Our regional civil protection service drops radios, medicines and throw lines to people cut off by floods and landslides. We need a heavy-lift quadcopter, flown by hand over a video link.

1. Quantity: 400 a year under a framework tender. Packs, video antennas, straps and spare propellers are tendered separately, so the interfaces below are fixed. Screws, bearings and connectors must be catalogue items.
2. Load: 2 kg, slung under the body on 20 mm straps.
3. Power: two six-cell packs, 22.2 V and 1 kg each, up to 44 mm wide, 75 mm high and 140 mm long, with XT60 plugs, held by 20 mm straps.
4. Rotors: 13-inch propellers on 6 mm shafts with M6 nuts. Full thrust must be at least twice the loaded weight.
5. Mass: at most 2 kg without packs and load.
6. Transport: with propellers, packs and antenna off, it goes into our case, 550 × 550 × 100 mm inside.
7. Pilot's view: a 19 mm camera with M2 side screws, set by hand anywhere from 20° down to 25° up, and staying where it is set. Video leaves on 5.8 GHz through an SMA antenna.
8. Control: 915 MHz radio. Loss of its signal must stop all motors.
9. Repair: a crew must be able to change a damaged arm, complete with its motor, using hand tools and no soldering.
10. Conditions: dry weather, −10 to 40 °C, take-off from dusty tracks.

The designer's answer:

**What must be lifted**

At the brief's limits the craft weighs 2 kg, the packs 2 kg and the load 2 kg: 6 kg, or 59 N. Hover takes 14.7 N a rotor. Twice the weight takes 29.4 N a rotor, so I size each rotor for 33 N.

The arm sees that 33 N at its end. The load straps see their worst at full thrust with the lightest airframe: 2 kg × 132 N / 5.6 kg = 47 N.

**Placing rotors round two packs**

The packs stand as high as the propellers, so they set the arm length. Side by side, their corners lie 47 mm out and 70 mm forward or back. With the motors 295 mm from the centre, the 165 mm blades pass 48 mm from those corners, and neighbouring discs clear each other by 87 mm.

| Choice | Taken | Alternative | Why it loses |
|---|---|---|---|
| Motor radius | 295 mm | 250 mm | blades pass 3 mm from the packs, less than a strap buckle |
| Packs | side by side, 25 mm off centre | end to end | 1 kg sits 70 mm ahead of the centre and 1 kg behind: slower pitching |
| Arm | flat plate, 18 × 8 mm | 16 mm tube, 1 mm wall | stiffer and lighter, but needs a clamp at the root and a mount at the motor |
| Controllers | one on each arm | all in the body | three motor phases would cross the arm joint, and the heat would stay in the body |

The body is two long plates 30 mm apart on twelve posts. Packs go on top and the load hangs from rails in the lower plate.

**An arm that stays stiff and comes off**

Each root is clamped between the lower plate and a short clamp plate, in a notch of a central filler. Beyond the clamp, 216.5 mm of arm is free. With I = 18 × 8³/12 = 768 mm⁴ and 55 GPa, 33 N lifts the motor 2.6 mm. A 6 mm arm would give 6.3 mm, which the flight controller would have to fight. Stress is highest at the outer bolt hole: 33 N × 221 mm over 158 mm³ is 46 MPa; even five times that at the hole's edge stays under the laminate's 500 MPa or so.

The roots stop short of the stack screws, so two bolts free an arm. A plug pair carries supply and signal. The lower plate's corners stop 5.5 mm from the socket, and the plug's pins are 5 mm long, so it can be drawn back. A closed rubber band holds the socket down.

**Rotor: torque, lift and clamping**

- *Torque.* The propeller takes 0.8 N·m at 7,500 rpm for 33 N. Hover at 6 kg takes 0.8 × 14.7/33 = 0.36 N·m. The motor gives 0.5 N·m rated and 0.95 N·m peak. At 400 rpm/V, or 0.024 N·m/A, the peak draws 40 A.
- *Lift path.* Nut, shaft, end screw, lower bearing, step in the motor base. With about 15 N of preload the lower bearing carries 48 N.
- *Drive path.* Magnets, bell cover, serrated seat, propeller hub. The shaft need not transmit drive torque.
- *Clamping.* 2.5 N·m on the M6 nut, beyond the drag of its locking ring, gives 2.5/(0.2 × 0.006) = 2.1 kN. Over the 147 mm² of hub under the washer that is 14 MPa.
- *Cooling.* Ribs under the closed bell throw air out through slots at its rim.

**Materials and processes at 400 a year**

| Pieces | Material | Process | What it asks of the shape |
|---|---|---|---|
| Plates, filler, arms, camera cheeks | T300 twill carbon-epoxy | routed | flat, inner corners rounded for the cutter |
| Posts | aluminium 6061-T6 | turned, tapped, anodised | plain bar |
| Motor base, bell cover | aluminium 7075-T6 | turned, milled, anodised | fits concentric with the axis |
| Flux ring | mild steel S235 | turned from tube, painted | – |
| Shaft | stainless steel 420 | turned, ground | centre hole in the end |
| Propellers, two hands | PA6-GF30 | injection moulded | 1° draft on the hub, even walls |
| Heat sink | aluminium 6063-T6 | extruded, sawn, milled, anodised | constant section |
| Controller cradle, tail mount | PA12 | powder printed | no tool, so hooks and undercuts are free |
| Pads, plug bands | EPDM | compression moulded | – |
| Circuit boards | FR4 | placed, reflowed | – |

One arm shape serves all corners, because two of the four lie upside down. That makes 1,600 a year from one routing job.

**Bought parts**

The main ones are the 686 bearings, wound stators, magnets, screws, XT60 sockets, arm plugs, camera, transmitter, receiver and its dipole. The camera turns on shoulder screws that stay tight on it. Three disc springs a side, pressed 0.35 mm in all, press each cheek on the 9 g camera with about 120 N.

**160 amperes and a video lead**

Four motors draw 88 A rated and 160 A peak. Two XT60 sockets in parallel carry 120 A continuously. Four 12 AWG leads run forward to the power board, with slack to lift the deck 30 mm. Each arm has a 14 AWG pair and a signal pair through its 60 A plug. The corner post stands 3.5 mm off the arm's centreline, which leaves room beside it for the signal pair.

The video lead loops out on the left and ends at the SMA socket on the tail mount. Camera, transmitter and receiver have their own plugs, and the receiver's fits no other socket.

**Assembly and service**

1. Lay filler and arms on the clamp plate. Add the lower plate with eight posts, transmitter and receiver, bolt through from below and add the four corner posts.
2. Solder the pack and arm leads to the power board on the bench, then fit it.
3. Build and balance each motor aside, screw it to its arm, then fit controller and plugs.
4. Fit flight controller, camera and tail mount, then close the deck.
5. Check directions and signal loss before fitting propellers.

To change an arm, unplug both packs, roll the band outward, draw the socket back, take out two bolts from below and pull. The deck stays closed.

**Check against the brief**

1. *400 a year, catalogue items:* met for the standard screws, the 686 bearings and the XT60, SMA and MMCX connectors. The arm plug and the camera's shoulder screws have no catalogue type yet; one must be chosen for each before release. The tail mount takes the common SMA flange, with plain 2.6 mm holes 12.2 mm apart; at 11.2 mm each hole would sit 0.5 mm out. Two M2 × 8 screws pass 4 mm of mount and 2 mm of flange into 1.6 mm nuts.
2. *2 kg load:* met; the rail slots pass 20 mm straps, at the left rear rail under the video lead, with 2.6 mm of height. With 12 N on each 3.8 × 3 mm rail over 50 mm, bending is 12 × 50/4 / 5.7 = 26 MPa, a twentieth of the laminate's strength. Dropping the load isn't met: the model has no release. A radio-worked hook must be added within the craft's own 2 kg, unless the buyer, still to be asked, wants loads unstrapped on the ground.
3. *Packs:* met; there is 45.6 mm between strap slots for a 44 mm pack, the slots are at least 24 mm long for 20 mm straps, and each pack has its XT60 socket.
4. *13-inch rotors, thrust:* the fit is met, with 330 mm propellers, 6 mm shafts and M6 nuts. The ratio is 132/59 = 2.2 at the mass limit and 2.4 at the estimated mass; thrust is to be tested.
5. *Mass:* 1.6 kg estimated without the leads; to be weighed.
6. *Case:* met as drawn; 463 × 463 × 75 mm. Whether the legs, taken off, fit in beside it is to be checked.
7. *Camera:* met for travel, 26° down to 30° up, and for the 5.8 GHz outlet by SMA; holding under vibration is to be tested.
8. *Control:* the receiver works at 915 MHz. On signal loss the flight controller cuts all four drives; to be tested.
9. *Arm change:* met, with two bolts and one plug. Assembled spare arms come in two kinds, one for each diagonal.
10. *Conditions:* missed for take-off with a load, which needs the legs named below; the rest is to be tested. The motors are open to cooling air, so dust reaches the windings, and only shields protect the bearings; if it gets past them, rubber-sealed 686-2RS must replace them.

Weak spots:

- Full thrust needs 0.8 N·m from a motor rated at 0.5, so it suits short climbs only. The winding then makes (0.8/0.5)² = 2.6 times its rated heat; how long it bears that at 40 °C is to be worked out, and the flight controller must enforce it.
- At peak each XT60 carries 80 A against its 60 A rating, for seconds; how many is still open, and needs a time limit in the flight controller too. If one pack drops out, the other socket takes everything. So the power board has a shunt for each pack, and when the current of one drops to nothing in flight, the flight controller caps the draw at 60 A for a landing; hovering 6 kg at 7,500 × √(14.7/33) = 5,000 rpm, on a pack down to 3.3 V a cell, takes 4 × 0.36 × 524/19.8 = 38 A plus losses.
- The motor feed has no fuse or switch; pulling both pack plugs isolates it. Each socket's red lead needs a fuse that clears a short yet bears all 160 A until the draw is capped; its rating is to be worked out.
- There are no legs. The craft stands on bolt heads about 100 × 110 mm apart, and with a load slung below it needs a stand. Four removable legs must widen the stance and clear the load; their length, and their mass within the 2 kg, are to be worked out.

The model that follows has neither the fuses nor the legs yet, nor the load hook, if the buyer wants it. They hold up its release, as do the choices, sums, weighing and tests still open above and two loaded trials: tipping on the legs, and the loss of a pack at full thrust and 6 kg, on a tether.

design.py (build123d, millimetres) builds the pieces and their assembly, and ends with product, the parts list, where each made piece names the folder of its shop programs. Its other words: bodies: what moves as one, the first standing still; joins: how the copies of a body hold; joints: a tree, each at 0 in the pose drawn; holds_by: the pair that keeps a setting, or hand, or load; cables: drawn only; order: each copy with the way it comes from, and how far; show: about six seconds of the product at work; carries: the load of its use; yearly: how many are made in a year; spec: the ratings, loads, sizes and flows of such a product; drives: what moves each axis; tools: tool points with their payload; balances: it walks, flies, swims or balances. Part 1 of 2:

FILE: design.py
"""13-inch carbon quadcopter: four outrunners on flat arms, a controller on each arm, a bare deck for two flight packs."""

import functools
import math

from build123d import *


# ---------------------------------------------------------------- layout: y toward the nose
ARMS = {"front right": 45, "front left": 135, "rear left": 225, "rear right": 315}
MOTOR_R = 295  # half the motor diagonal
FLOOR_GAP, CLAMP_T, ARM_T, LOWER_T, POST_L, TOP_T = 3, 3, 8, 3, 30, 2.5
ARM_Z = FLOOR_GAP + CLAMP_T
ARM_TOP = ARM_Z + ARM_T
BAY_Z = ARM_TOP + LOWER_T
TOP_Z = BAY_Z + POST_L
DECK_Z = TOP_Z + TOP_T
M2_CLEAR, M3_CLEAR, M2_SUNK_HEAD = 2.2, 3.2, 3.8
LEAD_IN, WASHER_T = 0.3, 0.5

# ---------------------------------------------------------------- frame; outlines are corners (x, y, radius)
ARM_W = 18
ARM_BOLT_R = 45
CORNER_R, CORNER_T = 74, 3.5  # deck corner posts, along and across the arm
FILLER_BOLT_X, FILLER_PLAY = 24, 0.1
STACK = 30.5  # 30.5 mm flight stack pattern, M3
NOSE_POST, DECK_POST, TAIL_POST = (21, 151.5), (21, 58), (16.2, -148)
MOUNT_NUT = (16.5, 114.5)  # for an action camera
TRAY, TRAY_Y, TRAY_HOLE = 20, -99.5, 2  # 20 mm accessory pattern, M2
ROOT = [(26, 5, 2), (30, ARM_W / 2, 2)]  # it ends short of the stack screw
ARM_HALF = [*ROOT, (259, ARM_W / 2, 100), (296, 19.3, 20)]
ARM_TIP = (329.5, 0, 3.5)
ARM_WINDOW = [(308, 5.5, 1.6), (308, -5.5, 1.6), (321, 0, 1.6)]
SHAFT_WINDOW = 9
NOSE = [(0, 146.5, 35), (19.5, 154.7, 3), (24.2, 154.7, 3), (24.2, 128, 1.5), (34.5, 117, 1)]
TAIL = [(34.5, -112, 1), (26, -122, 1.5), (26, -145.5, 4), (20.5, -153.3, 4), (13.5, -153.3, 3.5), (9.5, -145.5, 5)]
DECK_SIDE = [(34.5, 71, 27), (55, 59.5, 6)]
WAIST = (28.5, 11.2, 3)
WAIST_WINDOW_END = (46, 28.7, 3)
LOBE_R, LOBE_SIDES, LOBE_ROUND, CLAMP_THROAT = 79, (9, -8.5), 5, (14, 31, 6)
FILLER_HORN = (35, 12)  # the tips beside each notch, along and across the arm
CORNER_CUT_R = 78.5  # the lower plate stops here on each arm, so that the arm socket can be drawn off its pins
FRONT_RAIL_SLOT = [(26, 60, 1.1), (30.7, 64.5, 1.1), (30.7, 114.7, 1.1), (26, 120, 1.1)]
REAR_RAIL_SLOT = [(26, -62, 1.1), (26, -114.5, 1.1), (30.7, -109.5, 1.1), (30.7, -67, 1.1)]
WINDOW = [(22, -16.5, 1.1), (29.7, -21.7, 1.1), (32, -18, 1.1), (32, 18, 1.1), (29.7, 21.7, 1.1), (22, 16.5, 1.1)]
VENT = [(3, 58.5, 1.1), (8.3, 58.5, 1.1), (15.3, 66.8, 1.1), (6.2, 66.8, 1.1)]
STRAP_PITCH, MID_SLOT, SIDE_SLOT, SIDE_SLOT_X = 36, (26, 5.5), (24, 3.2), 50  # for 20 mm straps
NOSE_SLOTS = [(122, 9, 2.2), (111, 8.2, 3)]  # y, length, width
NOSE_PIN_X, NOSE_PIN_D = 7.2, 1.5
LOWER_HOLES, LOWER_HOLE_D = [(0, 90), (0, -124)], 13
TIE_SLOT_YS, TIE_SLOT = (-72, 105, 112), (14, 3)
POST_D, POST_THREAD = 5, 8
PRESS_NUT_HOLE, PRESS_NUT_KNURL, PRESS_NUT_L, PRESS_NUT_FLANGE = 4.2, 4.28, 2.4, (7, 1.5)  # the knurl's mean diameter

# ---------------------------------------------------------------- battery pads
PAD_T, KNURL_PITCH, KNURL_W, KNURL_DEPTH, KNURL_BORDER = 2, 1.7, 0.5, 0.3, 0.5
DECK_PAD = [(0, 16, 2), (6, 22.3, 2), (9.7, 22.3, 1.5), (8.2, 13, 6), (8.2, 8, 2), (10.8, 4.7, 2)]
CROSS_PAD = [(0, 16.5, 2), (7.5, 23, 1.5), (10.8, 13.5, 2), (6.5, 8, 2)]
INNER_PAD_X, OUTER_PAD_X, PAD_Y, FRONT_PAD_Y, REAR_PAD_Y = 3.1, 47.3, 36, 93, -87.7

# ---------------------------------------------------------------- motor, 3515 outrunner, 12 slots, 14 poles; heights above the arm
BELL_D, RING_Z, RING_TOP = 42, 5.5, 26.5
RING_WALL = 1.8
RING_BORE = BELL_D - 2 * RING_WALL
RIM_Z, CONE_Z, SEAT_Z, SEAT_D, SEAT_FOOT_D, SEAT_RELIEF = 30.3, 31.6, 33, 20, 21, (11, 0.4)
SERRATIONS, SERRATION_DEPTH = 40, 0.3  # radial teeth on the propeller seat
FAN_RIBS, FAN_RIB_W, FAN_Z, FAN_ROUND = 8, 4.6, 29.2, 1.6
FAN_END_X, SLOT_CUTTER_D, SLOT_CUTTER_W, SLOT_CUTTER_R = 17.2, 12, 2.8, 21.5  # the pockets end inside the spigot; a disc cutter opens them through the rim
SPIGOT_BORE, RING_PRESS, GLUE_PLAY, COMB_L, COMB_PLAY = 36, 0.05, 0.08, 3, 0.05
FOOT_D, FOOT_SOLE_D, FOOT_T, FOOT_EDGE = 40, 34, 4.5, 1.5
MOTOR_PCD, MOTOR_SCREW = 25, 3  # four M3 on a 25 circle
FOOT_VENT_R, FOOT_VENT, LEAD_NOTCH_W, LEAD_NOTCH_R = 14, (10, 5), 10.5, 10.5
STATOR_D, STATOR_BORE, STATOR_Z, STATOR_L, STATOR_SHOULDER_D = 35, 16, 8, 15, 19
TEETH, TOOTH_W, YOKE_R, SHOE_R, SLOT_MOUTH, COIL_END = 12, 3, 10, 16.1, 1.8, 2.2
POLES, POLE_ARC, AIR_GAP = 14, 21, 0.4
BEARING_BORE, BEARING_D, BEARING_W, BEARING_STEP_D, LOWER_BEARING_Z = 6, 13, 5, 11, 2.5  # 686ZZ
BEARING_SEAT = BEARING_D - 0.01  # N7
TUBE_TOP = STATOR_Z + STATOR_L
UPPER_BEARING_Z = TUBE_TOP - BEARING_W
MAGNET_TOP = STATOR_Z + STATOR_L
COMB_Z = MAGNET_TOP - COMB_L
SHAFT_D, SHAFT_TOP, SHAFT_THREAD_Z, SHAFT_CENTRE = 6, 61, 45, (2.5, 2.17)  # M6 propeller shaft
COLLAR_D, HUB_BORE, HUB_PRESS = 8, 6.5, 0.03
END_SCREW, END_CORE, END_THREAD, END_DRILL = 4, 3.3, 7, 9  # M4
SHAFT_Z = LOWER_BEARING_Z  # the end screw's head seats on the shaft and carries the lift into the lower bearing
JOURNAL_D, WAVE_H = BEARING_BORE - 0.01, 1.2  # the inner rings slide on it, and a wave washer under the collar preloads them
COLLAR_Z = TUBE_TOP + WAVE_H
PHASE_D, PHASE_PITCH, PHASE_Z, TAIL_R = 3, 3.1, 2.2, 15

# ---------------------------------------------------------------- propeller, 13 x 8 x 3, fitted for flight
PROP_R, PROP_PITCH, BLADES = 165, 203, 3
HUB_D, HUB_H, PROP_BORE, DRAFT = 22, 14, 6.05, 1
PROP_WASHER = (6.4, 18, 1.6)  # ISO 7093 M6
HUB_POCKETS, HUB_POCKET_R, HUB_POCKET_D, HUB_FLOOR = 6, 7, 4, 2.5  # open upward, under the washer
BLADE_EDGE, CAMBER, TIP_ROUND = 0.9, 0.035, 7
BLADE = [  # radius, leading edge, trailing edge, thickness, most rise from edge to edge
    (6.5, 7.2, -7.2, 4.8, 6), (20, 10, -8.3, 4.5, 9), (35, 12.5, -10, 3.9, 11.2), (51, 14.4, -11.6, 3.4, 12), (68, 15.2, -12.2, 3.1, 12),
    (87, 14.5, -11, 2.7, 12), (106, 13, -9.3, 2.3, 12), (126, 11.1, -7.3, 2, 12), (146, 8.7, -5.5, 1.7, 12), (PROP_R, 5.6, -4.2, 1.4, 12)]

# ---------------------------------------------------------------- along each arm: distances from the centre, heights above the arm
PLUG_R, PLUG_L, PLUG_W, PLUG_H, PLUG_WAIST, PLUG_WIRE_T, PLUG_WIRE_Z = 99, 30, 17.5, 10, (12, 8.8, 16.4), 5.6, 5.5
PLUG_SEAM, PLUG_PIN = 4, (3.5, 5)  # the halves part this far outboard of their middle
BAND_L, BAND_WALL, BAND_STRETCH = 9.5, 1, 0.4  # moulded this much a side smaller than what it grips
EAR_WALL, EAR_PLAY, HOOK_PLAY, BARB = 1.2, 0.15, 0.4, 0.8
EAR_INSIDE = ARM_W / 2 + EAR_PLAY
TAPE_W, TAPE_T, CRADLE_TAPE_L, PLUG_TAPE_L = 12, 0.4, 50, 10
SLEEVE_R, SLEEVE_L, SLEEVE_WALL = 152, 60, 0.25
BOOT_R, BOOT_L = 266.5, 13
POWER_D, POWER_T, SIGNAL_D = 4, 2.65, 1.2
ESC_R, ESC_L, ESC_W, BOARD_T, ESC_Z = 223, 42, 19.6, 1.6, 6.2
ESC_TOP = ESC_Z + BOARD_T
FET, FET_X, FET_PITCH = (6, 5, 1), (0, 7.8), 6.3  # SON 5 x 6
TERMINAL, TERMINAL_X, SUPPLY_T, PHASE_T = (4.4, 4.2, 3.4), 17.7, 7.1, 6.7
SIGNAL_X = -13.4  # its pads under the board
SINK_L, SINK_W, SINK_T, SINK_SKIRT, SINK_WALL, THERMAL_PAD = 28, 22.4, 2.5, 9.9, 1.2, (14, 18, 0.5)
SINK_Z = ESC_TOP + FET[2] + THERMAL_PAD[2]
SINK_SCREW_X, SINK_SCREW_Z, SINK_PILOT, SINK_BOSS = 10.5, 2.4, (1.6, 5.5), (4.4, 6.5)  # four screws through the skirts into the cradle
GROOVE_W, GROOVE_DEPTH, GROOVE_PITCH, GROOVE_FIELD, GROOVE_ISLAND = 1, 0.6, 1.9, (12.7, 9.3), (4.8, 3.6)
CRADLE_X, CRADLE_FLOOR, EAR_L, EAR_W, EAR_H = (-28, 26), 1.6, 8.5, 22.6, ESC_TOP + 2
LEDGE, BOARD_STOP, BOARD_PLAY = (2.5, 3), 1, 0.2
CAP_D, CAP_L, CAP_X, CAP_PITCH, CAP_LEG = 10, 16, -17.5, 5, 1.8

# ---------------------------------------------------------------- the stack
PDB_W, PDB_FRONT, PDB_REAR, PDB_T, PDB_TAIL_W, PDB_SHOULDER = 48, 24, -52, 2, 40, -24
PDB_Z = BAY_Z + WASHER_T + 2.4  # on the ISO 4032 stack nuts
PDB_TOP = PDB_Z + PDB_T
ARM_PAD_R, ARM_PAD_T, SIGNAL_PAD_R, PACK_PAD_XS, PACK_PAD_Y = 21, 6.4, 28, (8.5, 15.8), -40.5  # plus pads inboard, minus outboard, as the sockets' pins are
BULK_L, BULK_Y, LINK_Y = 20, -47, 20.5
SPACER_AF, SPACER_L, GROMMET_D, GROMMET_WAIST, GROMMET_LIP = 5.5, 6, 6, 4, 2  # the grommets as the lock nuts squeeze them
FC_W = 40
GROMMET_Z = PDB_TOP + SPACER_L
FC_Z = GROMMET_Z + GROMMET_LIP
FC_TOP = FC_Z + BOARD_T
FC_PLUGS = {"link": (-3.8, 1), "camera": (7, 1), "video": (-6, -1), "radio": (5, -1)}  # x, and the edge: nose or tail

# ---------------------------------------------------------------- nose and tail
CAMERA_W, CAMERA_L, CAMERA_Y, CAMERA_Z, TILT = 19, 18, 140, BAY_Z + POST_L / 2, (-26, 30)  # 19 mm micro camera, M2 side screws
LENS_D, LENS_L, LENS_FRONT, BARREL_D, CAMERA_THREAD = 16, 5.5, 22.5, 13, 5
CHEEK_T, CHEEK_L, CHEEK_WAIST, TAB_L, TAB_PLAY, TAB_RELIEF, SLOT_RELIEF = 2, 20, 15, 11.5, 0.1, 1.1, (3.8, 1.6)
TAB_NIP = 0.04  # the tabs are this much longer than their slots, and each shoulder this much proud of the posts
CHEEK_X = (CAMERA_W + CHEEK_T) / 2
SHOULDER_D, SHOULDER_L, PIVOT_HOLE, PIVOT_THREAD, PIVOT_HEAD = 3, 3, 3.1, 4, (5, 2)  # M2 shoulder screws, tight on the camera
DISCS, DISC_BORE, DISC_D, DISC_T = 3, 3.2, 6, 0.3  # in series under each head, they keep the tilt: 1.35 free, 1 fitted
DISC_H = (SHOULDER_L - CHEEK_T) / DISCS
XT60, XT60_PITCH, XT60_X, XT60_Y, XT60_SCREW_X, XT60_PLAY = (15.6, 8.1), 7.2, 13, -131.5, 10.25, 0.3  # XT60 panel socket
XT60_PROUD, XT60_DEEP, XT60_CUP, XT60_FLANGE_T, XT60_WALL, XT60_KEY = 4, 11, 5, 3.5, 0.8, (1.6, 0.7)
MAIN_D, THIN_D = 4.5, 0.9
VTX, VTX_FOOT, COAX_D = (32, 42, 7), 2, 3.4
COAX_X, COAX_Z, COAX_PLUG, COAX_NOSE = -12, 4.3, (4, 6), (2.4, 2.5)  # straight MMCX plug, in the transmitter's front
RECEIVER, RECEIVER_Y = (19, 12, 4), -144
MOUNT_PLAN = [(20, -148, 0), (15.3, -155.5, 2), (17.4, -166, 2), (13.8, -170, 1), (13.8, -175.7, 1)]
MOUNT_SLEEVE_D, MOUNT_PLAY, MOUNT_WEB, MOUNT_THROAT = 9, 0.4, 11, -152.5
MOUNT_GRIP, MOUNT_LAND, MOUNT_SLIT = 0.1, 4, 1  # each slit sleeve pinches its post at both ends
SMA_Y, SMA_Z, SMA_TILT, HEAD_T, HEAD_TOP = -164, 41.5, 22, 4, 44
SMA_FLANGE, SMA_HOLES, SMA_HOLE_D, SMA_D, SMA_L, SMA_STUB = (15.8, 5.7, 2), 12.2, 2.6, 6.35, 9, (4.2, 6)  # SMA, 1/4-36, common two-hole flange
TUBE_X, TUBE_HOLE, SLIT_W, LEAD_HOLE = 12.4, 5.5, 1.5, 5
DIPOLE_Y, DIPOLE_Z, DIPOLE_SPAN, DIPOLE_WIRE, DIPOLE_CAP, DIPOLE_HUB = -168, 23, 132, 1.3, (2.6, 14), (4, 18)
FINGER_L, FINGER_T, FINGER_ROOT, FINGER_BARB, FINGER_PINCH, FINGER_GAP = 7.5, 1.1, 2, 0.4, 0.1, 0.8  # the spring finger under the dipole's hub

ON_FLOOR = (Align.CENTER, Align.CENTER, Align.MIN)
HANGING = (Align.CENTER, Align.CENTER, Align.MAX)


# ================================================================ drawing helpers
def turned(x, y, angle):
    c, s = math.cos(math.radians(angle)), math.sin(math.radians(angle))
    return x * c - y * s, x * s + y * c


def flip_x(corners):
    return [(-c[0], *c[1:]) for c in reversed(corners) if c[0]]


def flip_y(corners):
    return [(c[0], -c[1], *c[2:]) for c in reversed(corners) if c[1]]


def pair(x, y):
    return [(x, y), (-x, y)]


def four(x, y, about=0):
    return [*pair(x, about + y), *pair(x, about - y)]


def outline(corners):
    """A face through corners (x, y, radius)."""
    twice_area = sum(a[0] * b[1] - a[1] * b[0] for a, b in zip(corners, corners[1:] + corners[:1]))
    corners = corners if twice_area > 0 else corners[::-1]
    with BuildSketch(mode=Mode.PRIVATE) as face:
        with BuildLine():
            FilletPolyline(*[c[:2] for c in corners], radius=[c[2] for c in corners], close=True)
        make_face()
    return face.sketch


def lathed(profile):
    """A solid of revolution about z through points (radius, z)."""
    with BuildPart(mode=Mode.PRIVATE) as body:
        with BuildSketch(Plane.XZ):
            Polygon(*profile, align=None)
        revolve(axis=Axis.Z)
    return body.part


CORNER_POST = turned(CORNER_R, CORNER_T, 45)
BAY_POSTS = [*pair(*NOSE_POST), *four(*DECK_POST), *pair(*TAIL_POST)]
CORNER_POSTS = four(*CORNER_POST)
ARM_BOLTS = [*[turned(ARM_BOLT_R, 0, a) for a in ARMS.values()], *pair(FILLER_BOLT_X, 0)]
STACK_HOLES = four(STACK / 2, STACK / 2)
TRAY_HOLES = four(TRAY / 2, TRAY / 2, TRAY_Y)
SOCKET_SCREWS = [*pair(XT60_X - XT60_SCREW_X, XT60_Y), *pair(XT60_X + XT60_SCREW_X, XT60_Y)]
MOTOR_HOLES = [turned(MOTOR_PCD / 2, 0, 45 + 90 * k) for k in range(4)]


def xt60_face(grow=0.0):
    """The keyed section of an XT60: square at plus (-x), round at minus."""
    x, y = XT60[0] / 2 + grow, XT60[1] / 2 + grow
    return outline([(-x, -y, max(0.9 + grow, 0.2)), (x, -y, y - 0.4), (x, y, y - 0.4), (-x, y, max(0.9 + grow, 0.2))])


@functools.cache
def body_plan():
    """What both long plates share: the outline, the strap slots of the rails, and the slots for the cheeks' tabs."""
    half = [*NOSE, *DECK_SIDE, *flip_y(DECK_SIDE), *TAIL]
    with BuildSketch(mode=Mode.PRIVATE) as plan:
        add(outline(half + flip_x(half)))
        for slot in (FRONT_RAIL_SLOT, REAR_RAIL_SLOT):
            add([outline(slot), outline(flip_x(slot))], mode=Mode.SUBTRACT)
        with Locations(*pair(CHEEK_X, CAMERA_Y)):
            Rectangle(CHEEK_T + TAB_PLAY, TAB_L, mode=Mode.SUBTRACT)
            with GridLocations(0, TAB_L - SLOT_RELIEF[1], 1, 2):  # cross cuts, so that the ends are flat for the tab
                SlotOverall(*SLOT_RELIEF, mode=Mode.SUBTRACT)
    return plan.sketch


# ================================================================ frame: twill carbon laminate
def make_top_plate():
    with BuildPart() as plate:
        with BuildSketch():
            add(body_plan())
            for opening in (WINDOW, VENT, flip_y(VENT)):
                add([outline(opening), outline(flip_x(opening))], mode=Mode.SUBTRACT)
            with GridLocations(0, STRAP_PITCH, 1, 3):
                SlotOverall(*MID_SLOT, rotation=90, mode=Mode.SUBTRACT)
            with GridLocations(2 * SIDE_SLOT_X, STRAP_PITCH, 2, 3):
                SlotOverall(*SIDE_SLOT, rotation=90, mode=Mode.SUBTRACT)
            for y, length, width in NOSE_SLOTS:
                with Locations((0, y)):
                    SlotOverall(length, width, mode=Mode.SUBTRACT)
            with Locations((0, XT60_Y)), PolarLocations(XT60_X, 2):
                add(xt60_face(XT60_PLAY / 2), mode=Mode.SUBTRACT)
        extrude(amount=TOP_T)
        with Locations((0, 0, TOP_T)):
            for places, d in ((BAY_POSTS + CORNER_POSTS, M3_CLEAR), (pair(*MOUNT_NUT), PRESS_NUT_HOLE), (TRAY_HOLES, TRAY_HOLE),
                              (pair(NOSE_PIN_X, NOSE_SLOTS[1][0]), NOSE_PIN_D)):
                with Locations(*places):
                    Hole(d / 2)
            with Locations(*SOCKET_SCREWS):
                CounterSinkHole(M2_CLEAR / 2, M2_SUNK_HEAD / 2, counter_sink_angle=90)
    return plate.part


def make_lower_plate():
    window = [WAIST, WAIST_WINDOW_END, *flip_y([WAIST, WAIST_WINDOW_END])]
    with BuildPart() as plate:
        with BuildSketch():
            add(body_plan())
            add([outline(window), outline(flip_x(window))], mode=Mode.SUBTRACT)
            with Locations(*[(0, y) for y in TIE_SLOT_YS]):
                SlotOverall(*TIE_SLOT, mode=Mode.SUBTRACT)
            with PolarLocations(CORNER_CUT_R + 2, len(ARMS), start_angle=45):
                Rectangle(4, 2 * ARM_W, mode=Mode.SUBTRACT)
        extrude(amount=LOWER_T)
        for places, d in ((BAY_POSTS + CORNER_POSTS + STACK_HOLES, M3_CLEAR), (ARM_BOLTS, PRESS_NUT_HOLE), (TRAY_HOLES, M2_CLEAR), (LOWER_HOLES, LOWER_HOLE_D)):
            with Locations(*places):
                Hole(d / 2)
    return plate.part


def make_clamp_plate():
    """Under the arm roots"""
    quarter = [CLAMP_THROAT, *[(*turned(LOBE_R, t, 45), LOBE_ROUND) for t in LOBE_SIDES], WAIST]
    half = quarter + flip_y(quarter)
    with BuildPart() as plate:
        extrude(outline(half + flip_x(half)), CLAMP_T)
        with Locations(*CORNER_POSTS, *ARM_BOLTS, *STACK_HOLES):
            Hole(M3_CLEAR / 2)
    return plate.part


def make_filler():
    """Its four notches take the arm roots and square them; the stack screws clamp it, and no arm"""
    notch = [(ROOT[0][0] - FILLER_PLAY, ROOT[0][1] + FILLER_PLAY / 2, 1.6), (ROOT[1][0] - FILLER_PLAY / 2, ARM_W / 2 + FILLER_PLAY, 1.6),
             (FILLER_HORN[0], ARM_W / 2 + FILLER_PLAY, 1), (*FILLER_HORN, 1), (math.sqrt(2) * (WAIST[0] - 0.5) - FILLER_HORN[1], FILLER_HORN[1], 2)]
    with BuildPart() as filler:
        extrude(outline([(*turned(r, t, angle), radius) for angle in ARMS.values() for r, t, radius in flip_y(notch) + notch]), ARM_T)
        with Locations(*pair(FILLER_BOLT_X, 0), *STACK_HOLES):
            Hole(M3_CLEAR / 2)
    return filler.part


def make_arm():
    """One piece for all corners: two of the four lie upside down. It draws out once its two bolts are out and its plug is parted."""
    with BuildPart() as arm:
        with BuildSketch():
            add(outline([*ARM_HALF, ARM_TIP, *flip_y(ARM_HALF)]))
            add(outline(ARM_WINDOW), mode=Mode.SUBTRACT)
        extrude(amount=ARM_T)
        with Locations((ARM_BOLT_R, 0), (CORNER_R, CORNER_T), *[(MOTOR_R + x, y) for x, y in MOTOR_HOLES]):
            Hole(M3_CLEAR / 2)
        with Locations((MOTOR_R, 0)):
            Hole(SHAFT_WINDOW / 2)
    return arm.part


def make_camera_cheek():
    """Stands tight between the plates, a tab in each"""
    shoulder, tab = POST_L / 2 + TAB_NIP, (TAB_L + TAB_NIP) / 2
    quarter = [(tab, POST_L / 2 + TOP_T, 0.5), (tab, shoulder - 2 * TAB_RELIEF, TAB_RELIEF - 0.05), (tab + 2 * TAB_RELIEF, shoulder - 2 * TAB_RELIEF, TAB_RELIEF - 0.05),
               (tab + 2 * TAB_RELIEF, shoulder, 0), (CHEEK_L / 2, shoulder, 0), (CHEEK_L / 2, shoulder - 6, 3), (CHEEK_WAIST / 2, shoulder - 10, 3)]
    half = quarter + flip_y(quarter)
    with BuildPart() as cheek:
        extrude(outline(half + flip_x(half)), CHEEK_T)
        Hole(PIVOT_HOLE / 2)
    return cheek.part


def make_post():
    with BuildPart() as post:
        Cylinder(POST_D / 2, POST_L, align=ON_FLOOR)
        chamfer(post.edges().filter_by(GeomType.CIRCLE), 0.2)
        Cylinder(1.5, POST_THREAD, align=ON_FLOOR, mode=Mode.SUBTRACT)  # M3
        with Locations((0, 0, POST_L)):
            Cylinder(1.5, POST_THREAD, align=HANGING, mode=Mode.SUBTRACT)  # M3
        Cylinder(1.25, POST_L, align=ON_FLOOR, mode=Mode.SUBTRACT)
    return post.part


def knurled_pad(half):
    """A rubber pad with a diamond tread; its straight side lies on x = 0."""
    plan = outline(half + flip_y(half))
    tread = Face(plan.wire().offset_2d(-KNURL_BORDER))
    with BuildPart() as pad:
        extrude(plan, PAD_T)
        for angle in (45, -45):
            with BuildSketch(Plane.XY.offset(PAD_T)):
                with Locations(Rot(0, 0, angle)), GridLocations(KNURL_PITCH, 0, 29, 1):
                    Rectangle(KNURL_W, 60)
                add(tread, mode=Mode.INTERSECT)
            extrude(amount=-KNURL_DEPTH, mode=Mode.SUBTRACT)
    return pad.part


def make_deck_pad():
    return knurled_pad(DECK_PAD)


def make_cross_pad():
    return knurled_pad(CROSS_PAD)


# ================================================================ motor; z = 0 on the arm
def make_motor_base():
    """Foot and bearing tube, with a step between the two bearing seats; the leads leave toward -x."""
    seat, step, tube = BEARING_SEAT / 2, BEARING_STEP_D / 2, (STATOR_BORE - GLUE_PLAY) / 2
    with BuildPart() as base:
        add(lathed([(seat + LEAD_IN, 0), (FOOT_SOLE_D / 2, 0), (FOOT_D / 2, FOOT_T - FOOT_EDGE), (FOOT_D / 2, FOOT_T), (STATOR_SHOULDER_D / 2, FOOT_T),
                    (STATOR_SHOULDER_D / 2, STATOR_Z), (tube, STATOR_Z), (tube, TUBE_TOP - LEAD_IN), (tube - LEAD_IN, TUBE_TOP), (seat + LEAD_IN, TUBE_TOP),
                    (seat, TUBE_TOP - LEAD_IN), (seat, UPPER_BEARING_Z), (step, UPPER_BEARING_Z), (step, LOWER_BEARING_Z + BEARING_W),
                    (seat, LOWER_BEARING_Z + BEARING_W), (seat, LEAD_IN)]))
        with BuildSketch():
            with PolarLocations(FOOT_VENT_R, 3, start_angle=-90, angular_range=270):
                SlotOverall(*FOOT_VENT, rotation=90)
            with Locations((-LEAD_NOTCH_R, 0)):
                RectangleRounded(FOOT_D / 2, LEAD_NOTCH_W, 2.2, align=(Align.MAX, Align.CENTER))
            with Locations(*MOTOR_HOLES):
                Circle(MOTOR_SCREW / 2)
        extrude(amount=FOOT_T, mode=Mode.SUBTRACT)
    return base.part


def fan_pocket():
    """The room between two ribs of the bell cover, about +x."""
    half = math.pi / FAN_RIBS
    apex = FAN_RIB_W / 2 / math.sin(half)
    side = (FAN_END_X - apex) * math.tan(half)
    return [(FAN_END_X, side, FAN_ROUND), (apex, 0, FAN_ROUND), (FAN_END_X, -side, FAN_ROUND)]


def magnet_slot(inner, outer):
    """The gap in the comb that takes one magnet, about +x, between two distances from the axis."""
    return [turned(r, side * COMB_PLAY, side * POLE_ARC / 2) for r, side in ((inner, -1), (outer, -1), (outer, 1), (inner, 1))]


def make_bell_cover():
    """Closed top with a serrated propeller seat; the ribs under it throw cooling air out through the rim. Its unbroken spigot is pressed into the flux ring,
    and ends in a comb that pilots the ring, spaces and stops the magnets, and takes their torque."""
    bore, rim, spigot, pilot = HUB_BORE / 2, BELL_D / 2, (RING_BORE + RING_PRESS) / 2, (RING_BORE - GLUE_PLAY) / 2
    with BuildPart() as cover:
        add(lathed([(bore + LEAD_IN, RING_TOP), (SPIGOT_BORE / 2, RING_TOP), (SPIGOT_BORE / 2, COMB_Z), (pilot - LEAD_IN, COMB_Z), (pilot, COMB_Z + LEAD_IN),
                    (pilot, MAGNET_TOP - LEAD_IN), (spigot, MAGNET_TOP), (spigot, RING_TOP), (rim, RING_TOP), (rim, RIM_Z - 0.4), (rim - 0.4, RIM_Z), (SEAT_FOOT_D / 2, CONE_Z), (SEAT_D / 2, SEAT_Z),
                    (SEAT_RELIEF[0] / 2 + SEAT_RELIEF[1], SEAT_Z), (SEAT_RELIEF[0] / 2, SEAT_Z - SEAT_RELIEF[1]), (bore, SEAT_Z - SEAT_RELIEF[1]), (bore, RING_TOP + LEAD_IN)]))
        with BuildSketch(Plane.XY.offset(RING_TOP)), PolarLocations(0, FAN_RIBS):
            add(outline(fan_pocket()))
        extrude(amount=FAN_Z - RING_TOP, mode=Mode.SUBTRACT)
        with Locations((0, 0, FAN_Z)), PolarLocations(SLOT_CUTTER_R, FAN_RIBS):
            Cylinder(SLOT_CUTTER_D / 2, SLOT_CUTTER_W, align=HANGING, mode=Mode.SUBTRACT)
        with BuildSketch(Plane.XY.offset(COMB_Z)), PolarLocations(0, POLES):
            Polygon(*magnet_slot(SPIGOT_BORE / 2 - 1, rim), align=None)
        extrude(amount=COMB_L, mode=Mode.SUBTRACT)
        with BuildSketch(*[Plane.YZ.rotated((0, 0, 360 * k / SERRATIONS)) for k in range(SERRATIONS // 2)]), Locations((0, SEAT_Z - SERRATION_DEPTH)):
            Polygon((0, 0), (0.4, 0.4), (-0.4, 0.4), align=None)
        extrude(amount=SEAT_FOOT_D / 2, both=True, mode=Mode.SUBTRACT)
    return cover.part


def make_flux_ring():
    bore, rim = RING_BORE / 2, BELL_D / 2
    with BuildPart() as ring:
        add(lathed([(bore, RING_Z), (rim - LEAD_IN, RING_Z), (rim, RING_Z + LEAD_IN), (rim, RING_TOP), (bore + LEAD_IN, RING_TOP), (bore, RING_TOP - LEAD_IN)]))
    return ring.part


def make_motor_shaft():
    """Journal, collar, press seat for the cover, propeller seat and M6 thread; M4 in its foot."""
    r, journal, seat, seat_top = SHAFT_D / 2, JOURNAL_D / 2, (HUB_BORE + HUB_PRESS) / 2, SEAT_Z - SEAT_RELIEF[1]
    centre, deep = SHAFT_CENTRE[0] / 2, SHAFT_CENTRE[1]
    with BuildPart() as shaft:
        add(lathed([(END_SCREW / 2, SHAFT_Z), (journal - LEAD_IN, SHAFT_Z), (journal, SHAFT_Z + LEAD_IN), (journal, COLLAR_Z), (COLLAR_D / 2, COLLAR_Z), (COLLAR_D / 2, RING_TOP),
                    (seat, RING_TOP), (seat, seat_top - 0.8), (r, seat_top), (r, SHAFT_TOP - 0.7), (r - 0.7, SHAFT_TOP), (centre, SHAFT_TOP), (0, SHAFT_TOP - deep),
                    (0, SHAFT_Z + END_DRILL + 0.3 * END_CORE), (END_CORE / 2, SHAFT_Z + END_DRILL), (END_CORE / 2, SHAFT_Z + END_THREAD), (END_SCREW / 2, SHAFT_Z + END_THREAD)]))
    return shaft.part


def make_wave_washer():
    """The room that its four crest-to-crest turns fill as it sits"""
    return ring(BEARING_BORE + 0.1, COLLAR_D, WAVE_H)


def make_stator_core():
    """Stack of 0.2 silicon steel, epoxy coated"""
    with BuildPart() as core:
        with BuildSketch(Plane.XY.offset(STATOR_Z)):
            Circle(STATOR_D / 2)
            RegularPolygon(SHOE_R, TEETH, major_radius=False, rotation=180 / TEETH, mode=Mode.SUBTRACT)
            with PolarLocations(SHOE_R, TEETH, start_angle=180 / TEETH):
                Rectangle(5, SLOT_MOUTH, mode=Mode.SUBTRACT)
            with PolarLocations((YOKE_R + SHOE_R) / 2, TEETH):
                Rectangle(SHOE_R - YOKE_R + 1, TOOTH_W)
            Circle(YOKE_R)
            Circle(STATOR_BORE / 2, mode=Mode.SUBTRACT)
        extrude(amount=STATOR_L)
    return core.part


def make_winding():
    """Twelve coils, the ring of their links and three tails"""
    middle, coil_foot = STATOR_Z + STATOR_L / 2, STATOR_Z - COIL_END
    with BuildPart() as coil:
        for r in (YOKE_R + 0.3, SHOE_R - 0.2):
            with BuildSketch(Plane.YZ.offset(r)), Locations((0, middle)):
                RectangleRounded(2 * r * math.tan(math.pi / TEETH) - 0.5, STATOR_L + 2 * COIL_END, 2)
        loft()
        with Locations((0, 0, middle)):
            Box(STATOR_D, TOOTH_W + 0.1, STATOR_L + 0.1, mode=Mode.SUBTRACT)
    with BuildPart() as winding:
        with PolarLocations(0, TEETH):
            add(coil.part)
        with BuildSketch(Plane.XY.offset(coil_foot - 0.5)):
            Circle(TAIL_R + 0.7)
            Circle(TAIL_R - 1.2, mode=Mode.SUBTRACT)
        extrude(amount=1.2)
        with Locations((-TAIL_R + 0.4, 0, PHASE_Z - 1)), GridLocations(0, PHASE_PITCH, 1, 3):
            Cylinder(0.8, coil_foot - PHASE_Z + 1, align=ON_FLOOR)
    return winding.part


def make_magnet():
    inner, outer = STATOR_D / 2 + AIR_GAP, RING_BORE / 2 - GLUE_PLAY / 2
    with BuildPart() as magnet:
        with BuildSketch(Plane.XZ.rotated((0, 0, -POLE_ARC / 2))), Locations((inner, STATOR_Z)):
            Rectangle(outer - inner, STATOR_L, align=Align.MIN)
        revolve(axis=Axis.Z, revolution_arc=POLE_ARC)
    return magnet.part


# ================================================================ propellers
def blade_line(row, hand, side):
    """Points (y, z) across a blade from trailing to leading edge: its back (side 1), face (-1) or mean line (0)."""
    r, lead, trail, thick, most = row
    chord = lead - trail
    rise = min(most, chord * PROP_PITCH / (2 * math.pi * r))
    points = []
    for u in (0, 0.2, 0.4, 0.6, 0.75, 0.9, 1):
        bulge = math.sin(math.pi * u ** 1.7) ** 0.8 if 0 < u < 1 else 0
        mean = HUB_H / 2 + rise * (u - 0.5) + CAMBER * chord * 4 * u * (1 - u)
        points.append((hand * (trail + chord * u), mean + side * (BLADE_EDGE + (thick - BLADE_EDGE) * bulge) / 2))
    return points


def propeller(hand):
    """hand 1 turns anticlockwise seen from above. Its reamed bore centres it on the plain shank, and its unbroken underside lies on the serrated seat."""
    with BuildPart() as blade:
        for row in BLADE:
            back, face = blade_line(row, hand, 1), blade_line(row, hand, -1)
            with BuildSketch(Plane.YZ.offset(row[0])):
                with BuildLine():
                    Spline(*back)
                    Line(back[-1], face[-1])
                    Spline(*face[::-1])
                    Line(face[0], back[0])
                make_face()
        loft()
        tip, lead, trail = BLADE[-1][:3]
        with BuildSketch():  # the swept corner of the tip
            with BuildLine():
                start, end = (tip - 1.5 * TIP_ROUND, hand * (lead + 2.2)), (tip + 0.2, hand * (trail + 2))
                Spline(start, end, tangents=[(1, -0.2 * hand), (0.1, -hand)])
                Polyline(end, (tip + 2, end[1]), (tip + 2, hand * (lead + 5)), (start[0], hand * (lead + 5)), start)
            make_face()
        extrude(amount=HUB_H, both=True, mode=Mode.SUBTRACT)
    bore, lean = PROP_BORE / 2, HUB_H / 2 * math.tan(math.radians(DRAFT))
    with BuildPart() as prop:
        add(lathed([(bore, 0), (HUB_D / 2 - lean, 0), (HUB_D / 2, HUB_H / 2), (HUB_D / 2 - lean, HUB_H), (bore, HUB_H)]))
        with PolarLocations(0, BLADES):
            add(blade.part)
        with Locations((0, 0, HUB_FLOOR)), PolarLocations(HUB_POCKET_R, HUB_POCKETS):
            Cone(HUB_POCKET_D / 2 - 2 * lean, HUB_POCKET_D / 2, HUB_H - HUB_FLOOR, align=ON_FLOOR, mode=Mode.SUBTRACT)
    return prop.part


def make_propeller_ccw():
    return propeller(1)


def make_propeller_cw():
    return propeller(-1)


# ================================================================ on the arms; x toward the motor
def make_esc_board():
    with BuildPart() as board:
        with BuildSketch():
            RectangleRounded(ESC_L, ESC_W, 1)
        extrude(amount=BOARD_T)
        with Locations((CAP_X + CAP_LEG, 0)), GridLocations(0, CAP_PITCH, 1, 2):
            Hole(0.45)
    return board.part


def sink_grooves():
    """Centre lines of the heat sink's grooves: nested chevrons along the sides, a comb at each end."""
    (end, side), (x0, y0), lines = GROOVE_FIELD, GROOVE_ISLAND, []
    for k in range(3):
        x, y = x0 - k * GROOVE_PITCH * math.tan(math.pi / 8), y0 + k * GROOVE_PITCH
        lines += [[(-x - side + y, s * side), (-x, s * y), (x, s * y), (x + side - y, s * side)] for s in (1, -1)]
    for k in range(-3, 4):
        y = k * GROOVE_PITCH
        x = x0 + max(abs(y) - y0, 0) + GROOVE_PITCH * math.sqrt(2)
        lines += [[(s * x, y), (s * end, y)] for s in (1, -1)]
    return lines


def sink_screws(y, z):
    """Their places on both flanks, with z pointing outward."""
    return [Location((x, side * y, z), (-side * 90, 0, 0)) for side in (1, -1) for x in (SINK_SCREW_X, -SINK_SCREW_X)]


def make_heat_sink():
    """z = 0 is the face that lies on the thermal pad. The skirts straddle the board and are screwed to the cradle: that keeps the sink off the terminals, and the board on its ledges."""
    with BuildPart() as sink:
        with Locations((0, 0, -SINK_SKIRT)):
            Box(SINK_L, SINK_W, SINK_SKIRT + SINK_T, align=ON_FLOOR)
        Box(SINK_L, SINK_W - 2 * SINK_WALL, SINK_SKIRT, align=HANGING, mode=Mode.SUBTRACT)
        with BuildSketch(Plane.XY.offset(SINK_T)):
            for line in sink_grooves():
                for a, b in zip(line, line[1:]):
                    SlotCenterPoint(((a[0] + b[0]) / 2, (a[1] + b[1]) / 2), b, GROOVE_W)
        extrude(amount=-GROOVE_DEPTH, mode=Mode.SUBTRACT)
        with Locations(*sink_screws(SINK_W / 2, SINK_SCREW_Z - SINK_Z)):
            CounterSinkHole(M2_CLEAR / 2, M2_SUNK_HEAD / 2, SINK_WALL, counter_sink_angle=90)
    return sink.part


def make_cradle():
    """Keeps the controller off the conducting carbon; four ears guide the leads and hook under the arm."""
    inside, outside, pocket, under = EAR_INSIDE, EAR_W / 2, ESC_W / 2 + BOARD_PLAY, -ARM_T - HOOK_PLAY
    hook = [(inside + EAR_WALL, under - 1.8), (inside, under - 1.8), (inside - BARB, under - 0.5), (inside - BARB, under), (inside, under)]
    ear = [(pocket, EAR_H), (outside, EAR_H), (outside, -1), *hook, (inside, 0), (inside, CRADLE_FLOOR), (pocket, CRADLE_FLOOR)]
    flank, boss_h = SINK_W / 2 - SINK_WALL, 2 * (SINK_SCREW_Z - TAPE_T)
    with BuildPart() as cradle:
        with Locations((sum(CRADLE_X) / 2, 0, TAPE_T)):
            Box(CRADLE_X[1] - CRADLE_X[0], 2 * inside, CRADLE_FLOOR - TAPE_T, align=ON_FLOOR)
        for x in (CRADLE_X[0], CRADLE_X[1] - EAR_L):
            with BuildSketch(Plane.YZ.offset(x)):
                Polygon(*ear[::-1], align=None)
                mirror(about=Plane.YZ)
            extrude(amount=EAR_L)
        with Locations((0, 0, TAPE_T)):  # ledges under the board's corners, and stops at its ends
            with GridLocations(ESC_L - LEDGE[0] + BOARD_PLAY, 2 * pocket - LEDGE[1], 2, 2):
                Box(LEDGE[0] + BOARD_PLAY, LEDGE[1], ESC_Z - TAPE_T, align=ON_FLOOR)
            with GridLocations(ESC_L + 2 * BOARD_PLAY + BOARD_STOP, 2 * pocket - LEDGE[1], 2, 2):
                Box(BOARD_STOP, LEDGE[1], ESC_Z + BOARD_T / 2 - TAPE_T, align=ON_FLOOR)
        with BuildSketch(Plane.YZ.offset(SINK_SCREW_X), Plane.YZ.offset(-SINK_SCREW_X)):  # bosses for the heat sink's screws, with a lead-in for its skirts
            Polygon((flank - SINK_BOSS[1], TAPE_T), (flank, TAPE_T), (flank, TAPE_T + boss_h - LEAD_IN), (flank - LEAD_IN, TAPE_T + boss_h), (flank - SINK_BOSS[1], TAPE_T + boss_h), align=None)
            mirror(about=Plane.YZ)
        extrude(amount=SINK_BOSS[0] / 2, both=True)
        with Locations(*sink_screws(flank, SINK_SCREW_Z)):
            Cylinder(SINK_PILOT[0] / 2, SINK_PILOT[1], align=HANGING, mode=Mode.SUBTRACT)
        with Locations((CAP_X - CAP_L / 2 + 1, 0, 0)):  # the capacitor's saddle, with a tunnel for the signal pair
            with Locations((0, 0, TAPE_T)):
                Box(4, 6, ESC_TOP + 2 - TAPE_T, align=ON_FLOOR)
            with Locations((0, 0, ESC_TOP + CAP_D / 2)):
                Cylinder(CAP_D / 2, 4, rotation=(0, 90, 0), mode=Mode.SUBTRACT)
            with Locations((0, 0, CRADLE_FLOOR)):
                Box(4, 2.6, 2.4, align=ON_FLOOR, mode=Mode.SUBTRACT)
    return cradle.part


def make_plug_clip():
    """A closed rubber band round the arm and the socket's waist; it is rolled outward to free the socket. Its section is in x and y."""
    arm, waist, top, bottom = ARM_W / 2 - BAND_STRETCH, PLUG_WAIST[2] / 2 - BAND_STRETCH, TAPE_T + PLUG_WAIST[1] - BAND_STRETCH, BAND_STRETCH - ARM_T
    loop = lambda out: [(waist + out, top + out, 1.3 + out), (arm + out, 0, 2), (arm + out, bottom - out, 0.3 + out)]
    with BuildPart() as band:
        with BuildSketch():
            add(outline(loop(BAND_WALL) + flip_x(loop(BAND_WALL))))
            add(outline(loop(0) + flip_x(loop(0))), mode=Mode.SUBTRACT)
        extrude(amount=BAND_L)
    return band.part


def make_cradle_tape():
    return block((CRADLE_TAPE_L, TAPE_W, TAPE_T))


def make_plug_tape():
    return block((PLUG_TAPE_L, TAPE_W, TAPE_T))


def arm_plug(male):
    """Half of a power plug pair with two signal poles; it mates at x = 0 and its leads leave at +x."""
    neck = PLUG_WAIST[0] / 2 + (-PLUG_SEAM if male else PLUG_SEAM)
    with BuildPart() as plug:
        with BuildSketch(Plane.YZ):
            RectangleRounded(PLUG_WAIST[2], PLUG_WAIST[1], 1.5, align=(Align.CENTER, Align.MIN))
        extrude(amount=neck)
        with BuildSketch(Plane.YZ.offset(neck)):
            RectangleRounded(PLUG_W, PLUG_H, 2, align=(Align.CENTER, Align.MIN))
        extrude(amount=(PLUG_L - PLUG_WAIST[0]) / 2)
        chamfer(plug.faces().sort_by(Axis.X)[-1].edges(), 0.7)
        chamfer(plug.faces().sort_by(Axis.X)[0].edges(), LEAD_IN)
        with BuildSketch(Plane.YZ), Locations(*pair(PLUG_WIRE_T, PLUG_WAIST[1] / 2)):
            Circle(PLUG_PIN[0] / 2)
        extrude(amount=-PLUG_PIN[1] if male else PLUG_PIN[1] + 0.5, mode=Mode.ADD if male else Mode.SUBTRACT)
    return plug.part


def make_arm_plug():
    return arm_plug(True)


def make_arm_socket():
    return arm_plug(False)


def flat_sleeve(length, width, height):
    with BuildPart() as sleeve:
        with BuildSketch(Plane.YZ), Locations((0, height / 2 + SLEEVE_WALL)):
            SlotOverall(width + 2 * SLEEVE_WALL, height + 2 * SLEEVE_WALL)
            SlotOverall(width, height, mode=Mode.SUBTRACT)
        extrude(amount=length / 2, both=True)
    return sleeve.part


def make_lead_sleeve():
    return flat_sleeve(SLEEVE_L, 2 * POWER_T + POWER_D + 0.4, POWER_D + 0.4)


def make_motor_sleeve():
    return flat_sleeve(BOOT_L, 2 * PHASE_PITCH + PHASE_D + 0.9, 2 * (PHASE_Z - SLEEVE_WALL))


def capacitor(length, board):
    """A can that lies along -x on a board's face (z = 0), its legs bent down through the board."""
    with BuildPart() as can:
        with Locations((-length / 2, 0, CAP_D / 2)):
            Cylinder(CAP_D / 2, length, rotation=(0, 90, 0))
        fillet(can.edges().filter_by(GeomType.CIRCLE), 0.9)
        with Locations((-2.5, 0, CAP_D / 2)):
            Torus(CAP_D / 2 + 0.5, 0.9, rotation=(0, 90, 0), mode=Mode.SUBTRACT)
        with Locations((-length, 0, CAP_D / 2)):
            Cylinder(CAP_D / 2 - 1.7, 0.5, rotation=(0, 90, 0), mode=Mode.SUBTRACT)
        for y in (CAP_PITCH / 2, -CAP_PITCH / 2):
            with BuildLine():
                FilletPolyline((-0.5, y, CAP_D / 2), (CAP_LEG, y, CAP_D / 2), (CAP_LEG, y, -board - 0.5), radius=1)
            with BuildSketch(Plane.YZ.offset(-0.5)), Locations((y, CAP_D / 2)):
                Circle(0.4)
            sweep()
    return can.part


def make_capacitor():
    return capacitor(CAP_L, BOARD_T)


def make_bulk_capacitor():
    return capacitor(BULK_L, PDB_T)


def block(size, radius=0.0):
    with BuildPart() as body:
        Box(*size, align=ON_FLOOR)
        if radius:
            fillet(body.edges().group_by(Axis.Z)[1] + body.edges().group_by(Axis.Z)[2], radius)
    return body.part


def make_transistor():
    return block(FET)


def make_terminal():
    return block(TERMINAL, 1.4)


def make_thermal_pad():
    return block(THERMAL_PAD)


# ================================================================ the stack
def make_power_board():
    half = [(PDB_W / 2, PDB_FRONT, 2), (PDB_W / 2, PDB_SHOULDER, 2), (PDB_TAIL_W / 2, PDB_SHOULDER, 1), (PDB_TAIL_W / 2, PDB_REAR, 2)]
    with BuildPart() as board:
        extrude(outline(half + flip_x(half)), PDB_T)
        with Locations(*STACK_HOLES):
            Hole(M3_CLEAR / 2)
        with Locations(*pair(CAP_PITCH / 2, BULK_Y + CAP_LEG)):
            Hole(0.45)
    return board.part


def make_flight_board():
    with BuildPart() as board:
        with BuildSketch():
            RectangleRounded(FC_W, FC_W, 3)
        extrude(amount=BOARD_T)
        with Locations(*STACK_HOLES):
            Hole(GROMMET_WAIST / 2)
    return board.part

def make_stack_spacer():
    """Tapped through: it is screwed down on the power board and clamps it on the stack nuts."""
    return nut(SPACER_AF, SPACER_L, 3)


def make_grommet():
    lip, waist, top = GROMMET_D / 2, GROMMET_WAIST / 2, 2 * GROMMET_LIP + BOARD_T
    return lathed([(1.5, 0), (lip, 0), (lip, GROMMET_LIP), (waist, GROMMET_LIP), (waist, top - GROMMET_LIP), (lip, top - GROMMET_LIP), (lip, top), (1.5, top)])


# ================================================================ nose and tail
SMA_PLACE = Location((0, SMA_Y, SMA_Z), (SMA_TILT, 0, 0))
COAX_SOCKET = Location((COAX_X, VTX[1] / 2, COAX_Z), (-90, 0, 0))


def make_tail_mount():
    """Slides over the tail posts; its sloping head takes the antenna socket, its keel the dipole. Drawn in place."""
    slope = math.tan(math.radians(SMA_TILT))
    front, rear = MOUNT_PLAN[0][1], MOUNT_PLAN[-1][1]
    head = lambda y, under=0.0: (y, SMA_Z + (y - SMA_Y) * slope - under / math.cos(math.radians(SMA_TILT)))
    keel_y, keel_z = DIPOLE_Y - DIPOLE_HUB[0], DIPOLE_Z - DIPOLE_HUB[0]
    free, tight = (POST_D + MOUNT_PLAY) / 2, (POST_D - MOUNT_GRIP) / 2
    bore = [(0, 0), (free, 0), (tight, 2 * LEAD_IN), (tight, MOUNT_LAND), (free, MOUNT_LAND + 1)]
    hub, keel, pocket = DIPOLE_HUB[0] / 2, DIPOLE_HUB[0], DIPOLE_HUB[1] / 2 + FINGER_PINCH
    seat, wire = FINGER_PINCH - hub, (DIPOLE_WIRE + MOUNT_PLAY) / 2
    with BuildPart() as mount:
        with BuildSketch(Plane.YZ):
            Polygon((front, BAY_Z), (front, HEAD_TOP), head(SMA_Y + (HEAD_TOP - SMA_Z) / slope), head(rear), head(rear, HEAD_T), head(keel_y, HEAD_T + 2),
                    (keel_y, keel_z), (DIPOLE_Y + DIPOLE_HUB[0], keel_z), align=None)
        extrude(amount=MOUNT_PLAN[0][0], both=True)
        with BuildSketch():
            add(outline(MOUNT_PLAN + flip_x(MOUNT_PLAN)))
        extrude(amount=TOP_Z, mode=Mode.INTERSECT)
        with BuildSketch(Plane.YZ):  # hollow between the two webs, but for the head and the keel
            Polygon((front, BAY_Z - 1), (front, HEAD_TOP + 1), (MOUNT_THROAT, HEAD_TOP + 1), (MOUNT_THROAT, HEAD_TOP - HEAD_T),
                    head(SMA_Y + (HEAD_TOP - SMA_Z) / slope + 1, HEAD_T), head(rear - 1, HEAD_T), (rear - 1, DIPOLE_Z + DIPOLE_HUB[0]),
                    (DIPOLE_Y + DIPOLE_HUB[0], DIPOLE_Z + DIPOLE_HUB[0]), (DIPOLE_Y + DIPOLE_HUB[0], BAY_Z - 1), align=None)
        extrude(amount=MOUNT_WEB, both=True, mode=Mode.SUBTRACT)
        with Locations(*[(x, y, BAY_Z) for x, y in pair(*TAIL_POST)]):
            Cylinder(MOUNT_SLEEVE_D / 2, POST_L, align=ON_FLOOR)
            add(lathed(bore + [(r, POST_L - z) for r, z in reversed(bore)]), mode=Mode.SUBTRACT)
            Box(MOUNT_SLIT, MOUNT_SLEEVE_D, POST_L, align=(Align.CENTER, Align.MIN, Align.MIN), mode=Mode.SUBTRACT)
        with Locations(SMA_PLACE):
            for places, d, deep in (([(0, 0)], LEAD_HOLE, HEAD_T + 1), (pair(SMA_HOLES / 2, 0), M2_CLEAR + 0.2, HEAD_T + 1), (pair(TUBE_X, 0), TUBE_HOLE, HEAD_T + 6)):
                with Locations(*places):
                    Cylinder(d / 2, deep, align=HANGING, mode=Mode.SUBTRACT)
        with Locations((0, (front + SMA_Y) / 2, HEAD_TOP)):  # a relief slit; the antenna lead is threaded down the socket's hole, plug first
            Box(SLIT_W, front - SMA_Y, 3 * HEAD_T, align=HANGING, mode=Mode.SUBTRACT)
        with BuildSketch(Plane.YZ), Locations((DIPOLE_Y, DIPOLE_Z)):  # the hub's pocket, open behind and below, between two shoulders
            Circle(hub)
            Polygon((0, hub), (-keel, hub + LEAD_IN), (-keel, -keel), (keel, -keel), (keel, FINGER_GAP - hub), (0, FINGER_GAP - hub), align=None)
        extrude(amount=pocket, both=True, mode=Mode.SUBTRACT)
        with BuildSketch(Plane.YZ), Locations((DIPOLE_Y, DIPOLE_Z)):  # the wires' way through the shoulders
            Circle(wire)
            Polygon((0, wire), (-keel, wire + LEAD_IN), (-keel, -wire - LEAD_IN), (0, -wire), align=None)
        extrude(amount=MOUNT_PLAN[0][0], both=True, mode=Mode.SUBTRACT)
        with BuildSketch(Plane.YZ), Locations((DIPOLE_Y, DIPOLE_Z)):  # the finger, whose barb closes behind the hub
            Polygon((FINGER_L, seat), (-0.6, seat), (-1.3, seat + FINGER_BARB), (-keel, seat - LEAD_IN), (-keel, seat - FINGER_T), (FINGER_L, seat - FINGER_T), align=None)
        extrude(amount=pocket - FINGER_GAP, both=True)
        with Locations((0, DIPOLE_Y + FINGER_L, DIPOLE_Z + seat)):  # its root, a bar between the webs
            Box(2 * MOUNT_WEB, FINGER_ROOT, FINGER_ROOT, align=(Align.CENTER, Align.MIN, Align.MAX))
        with Locations((0, DIPOLE_Y + hub, DIPOLE_Z)):  # for the dipole's feed lead and its plug
            Cylinder(1.5, 2 * keel, rotation=(90, 0, 0), mode=Mode.SUBTRACT)
    return mount.part


def make_antenna_socket():
    """z = 0 under the flange, whose two holes are plain."""
    with BuildPart() as socket:
        with BuildSketch():
            SlotOverall(SMA_FLANGE[0], SMA_FLANGE[1] - 1)
            Circle(SMA_D / 2)
            with Locations(*pair(SMA_HOLES / 2, 0)):
                Circle(SMA_HOLE_D / 2, mode=Mode.SUBTRACT)
        extrude(amount=SMA_FLANGE[2])
        Cylinder(SMA_D / 2, SMA_L, align=ON_FLOOR)
        Cylinder(SMA_STUB[0] / 2, SMA_STUB[1], align=HANGING)
        with Locations((0, 0, SMA_L)):
            CounterBoreHole(0.5, 2.3, 2, depth=5)
    return socket.part


def make_dipole():
    with BuildPart() as dipole:
        Cylinder(DIPOLE_WIRE / 2, DIPOLE_SPAN - 2, rotation=(0, 90, 0))
        Cylinder(DIPOLE_HUB[0] / 2, DIPOLE_HUB[1], rotation=(0, 90, 0))
        with Locations(*pair((DIPOLE_SPAN - DIPOLE_CAP[1]) / 2, 0)):
            Cylinder(DIPOLE_CAP[0] / 2, DIPOLE_CAP[1], rotation=(0, 90, 0))
        fillet([e for e in dipole.edges().filter_by(GeomType.CIRCLE) if abs(e.radius - DIPOLE_CAP[0] / 2) < 0.01], 0.6)
    return dipole.part


def make_disc_spring():
    """As it sits, pressed down from its free height of 0.45."""
    return lathed([(DISC_BORE / 2, DISC_H - DISC_T), (DISC_D / 2, 0), (DISC_D / 2, DISC_T), (DISC_BORE / 2, DISC_H)])


def make_camera_screw():
    """Its shoulder seats on the camera and turns in the cheek, so that tilting neither tightens nor loosens it; z = 0 under the head."""
    r, (head, high) = SHOULDER_D / 2, PIVOT_HEAD
    return screw(2, SHOULDER_L + PIVOT_THREAD, [(1, -SHOULDER_L), (r, -SHOULDER_L), (r, 0), (head / 2, 0), (head / 2, high - 0.2), (head / 2 - 0.2, high)], 2, 1.2)


def make_camera():
    """Looks along +y from its pivot."""
    with BuildPart() as camera:
        Box(CAMERA_W, CAMERA_L, CAMERA_W)
        fillet(camera.edges().filter_by(Axis.Y), 2)
        with BuildSketch(Plane.XZ):
            Circle(BARREL_D / 2)
        extrude(amount=-LENS_FRONT)
        with BuildSketch(Plane.XZ.offset(-LENS_FRONT)):
            Circle(LENS_D / 2)
        extrude(amount=LENS_L)
        chamfer(camera.faces().sort_by(Axis.Y)[-1].edges(), 0.6)
        with Locations((0, LENS_FRONT, 0)):
            Cylinder(BARREL_D / 2 - 1, 2, rotation=(90, 0, 0), mode=Mode.SUBTRACT)
        with Locations((0, LENS_FRONT - 4.6, 0)):  # the front glass
            Sphere(4.5)
        with Locations(*pair(CAMERA_W / 2, 0)):
            Cylinder(1, 2 * CAMERA_THREAD, rotation=(0, 90, 0), mode=Mode.SUBTRACT)
    return camera.part


def make_power_socket():
    """XT60 panel socket; z = 0 on its flange, under the top plate."""
    with BuildPart() as socket:
        with BuildSketch():
            SlotOverall(2 * XT60_SCREW_X + 5, XT60[1])
            with Locations(*pair(XT60_SCREW_X, 0)):
                Circle(1, mode=Mode.SUBTRACT)
        extrude(amount=-XT60_FLANGE_T)
        extrude(xt60_face(), XT60_PROUD)
        extrude(xt60_face(), -XT60_DEEP)
        with BuildSketch(Plane.XY.offset(XT60_PROUD)):
            add(xt60_face(-XT60_WALL))
            with Locations((0, XT60_WALL - XT60[1] / 2)):  # the key rib
                Rectangle(XT60_KEY[0], 2 * XT60_KEY[1], mode=Mode.SUBTRACT)
        extrude(amount=-8, mode=Mode.SUBTRACT)
        with Locations(*pair(XT60_PITCH / 2, 0)):
            Hole(1.75)
    return socket.part


def make_socket_pin():
    with BuildPart() as pin:
        with Locations((0, 0, XT60_PROUD - 1)):
            Cylinder(1.75, XT60_PROUD - 1 + XT60_DEEP, align=HANGING)
        chamfer(pin.edges().group_by(Axis.Z)[-1], 0.6)
        with Locations((0, 0, XT60_PROUD - 1)):
            Box(4, 0.4, 10, mode=Mode.SUBTRACT)
            Box(0.4, 4, 10, mode=Mode.SUBTRACT)
        with Locations((0, 0, -XT60_DEEP)):
            Cylinder(2.2, XT60_CUP, align=HANGING)
    return pin.part


def make_transmitter():
    """Finned case on four tapped feet"""
    with BuildPart() as case:
        with BuildSketch(Plane.XY.offset(VTX_FOOT)):
            RectangleRounded(*VTX[:2], 2)
        extrude(amount=VTX[2])
        with Locations((0, 0, VTX_FOOT + VTX[2])), GridLocations(3, 0, 9, 1):
            Box(1.6, VTX[1], 2.5, align=HANGING, mode=Mode.SUBTRACT)
        with GridLocations(TRAY, TRAY, 2, 2):
            Cylinder(2.5, VTX_FOOT, align=ON_FLOOR)
            Cylinder(1, 4.5, align=ON_FLOOR, mode=Mode.SUBTRACT)
        with Locations(COAX_SOCKET):
            Cylinder(COAX_NOSE[0] / 2, COAX_NOSE[1], align=HANGING, mode=Mode.SUBTRACT)
    return case.part


def make_antenna_plug():
    """Small enough to pass the tail mount's socket hole"""
    with BuildPart() as plug:
        Cylinder(COAX_PLUG[0] / 2, COAX_PLUG[1], align=ON_FLOOR)
        Cylinder(COAX_NOSE[0] / 2, COAX_NOSE[1], align=HANGING)
        chamfer(plug.edges().group_by(Axis.Z)[0], LEAD_IN)
    return plug.part


def make_receiver():
    return block(RECEIVER, 1)


# ================================================================ standard parts
def screw(d, length, head, key, socket_depth):
    """head: its outline (radius, z) from the shank up; the shank points to -z."""
    with BuildPart() as body:
        add(lathed([(0, -length), (0.38 * d, -length), (d / 2, 0.12 * d - length), *head, (0, head[-1][1])]))
        with BuildSketch(Plane.XY.offset(head[-1][1])):
            RegularPolygon(key / 2, 6, major_radius=False)
        extrude(amount=-socket_depth, mode=Mode.SUBTRACT)
    return body.part
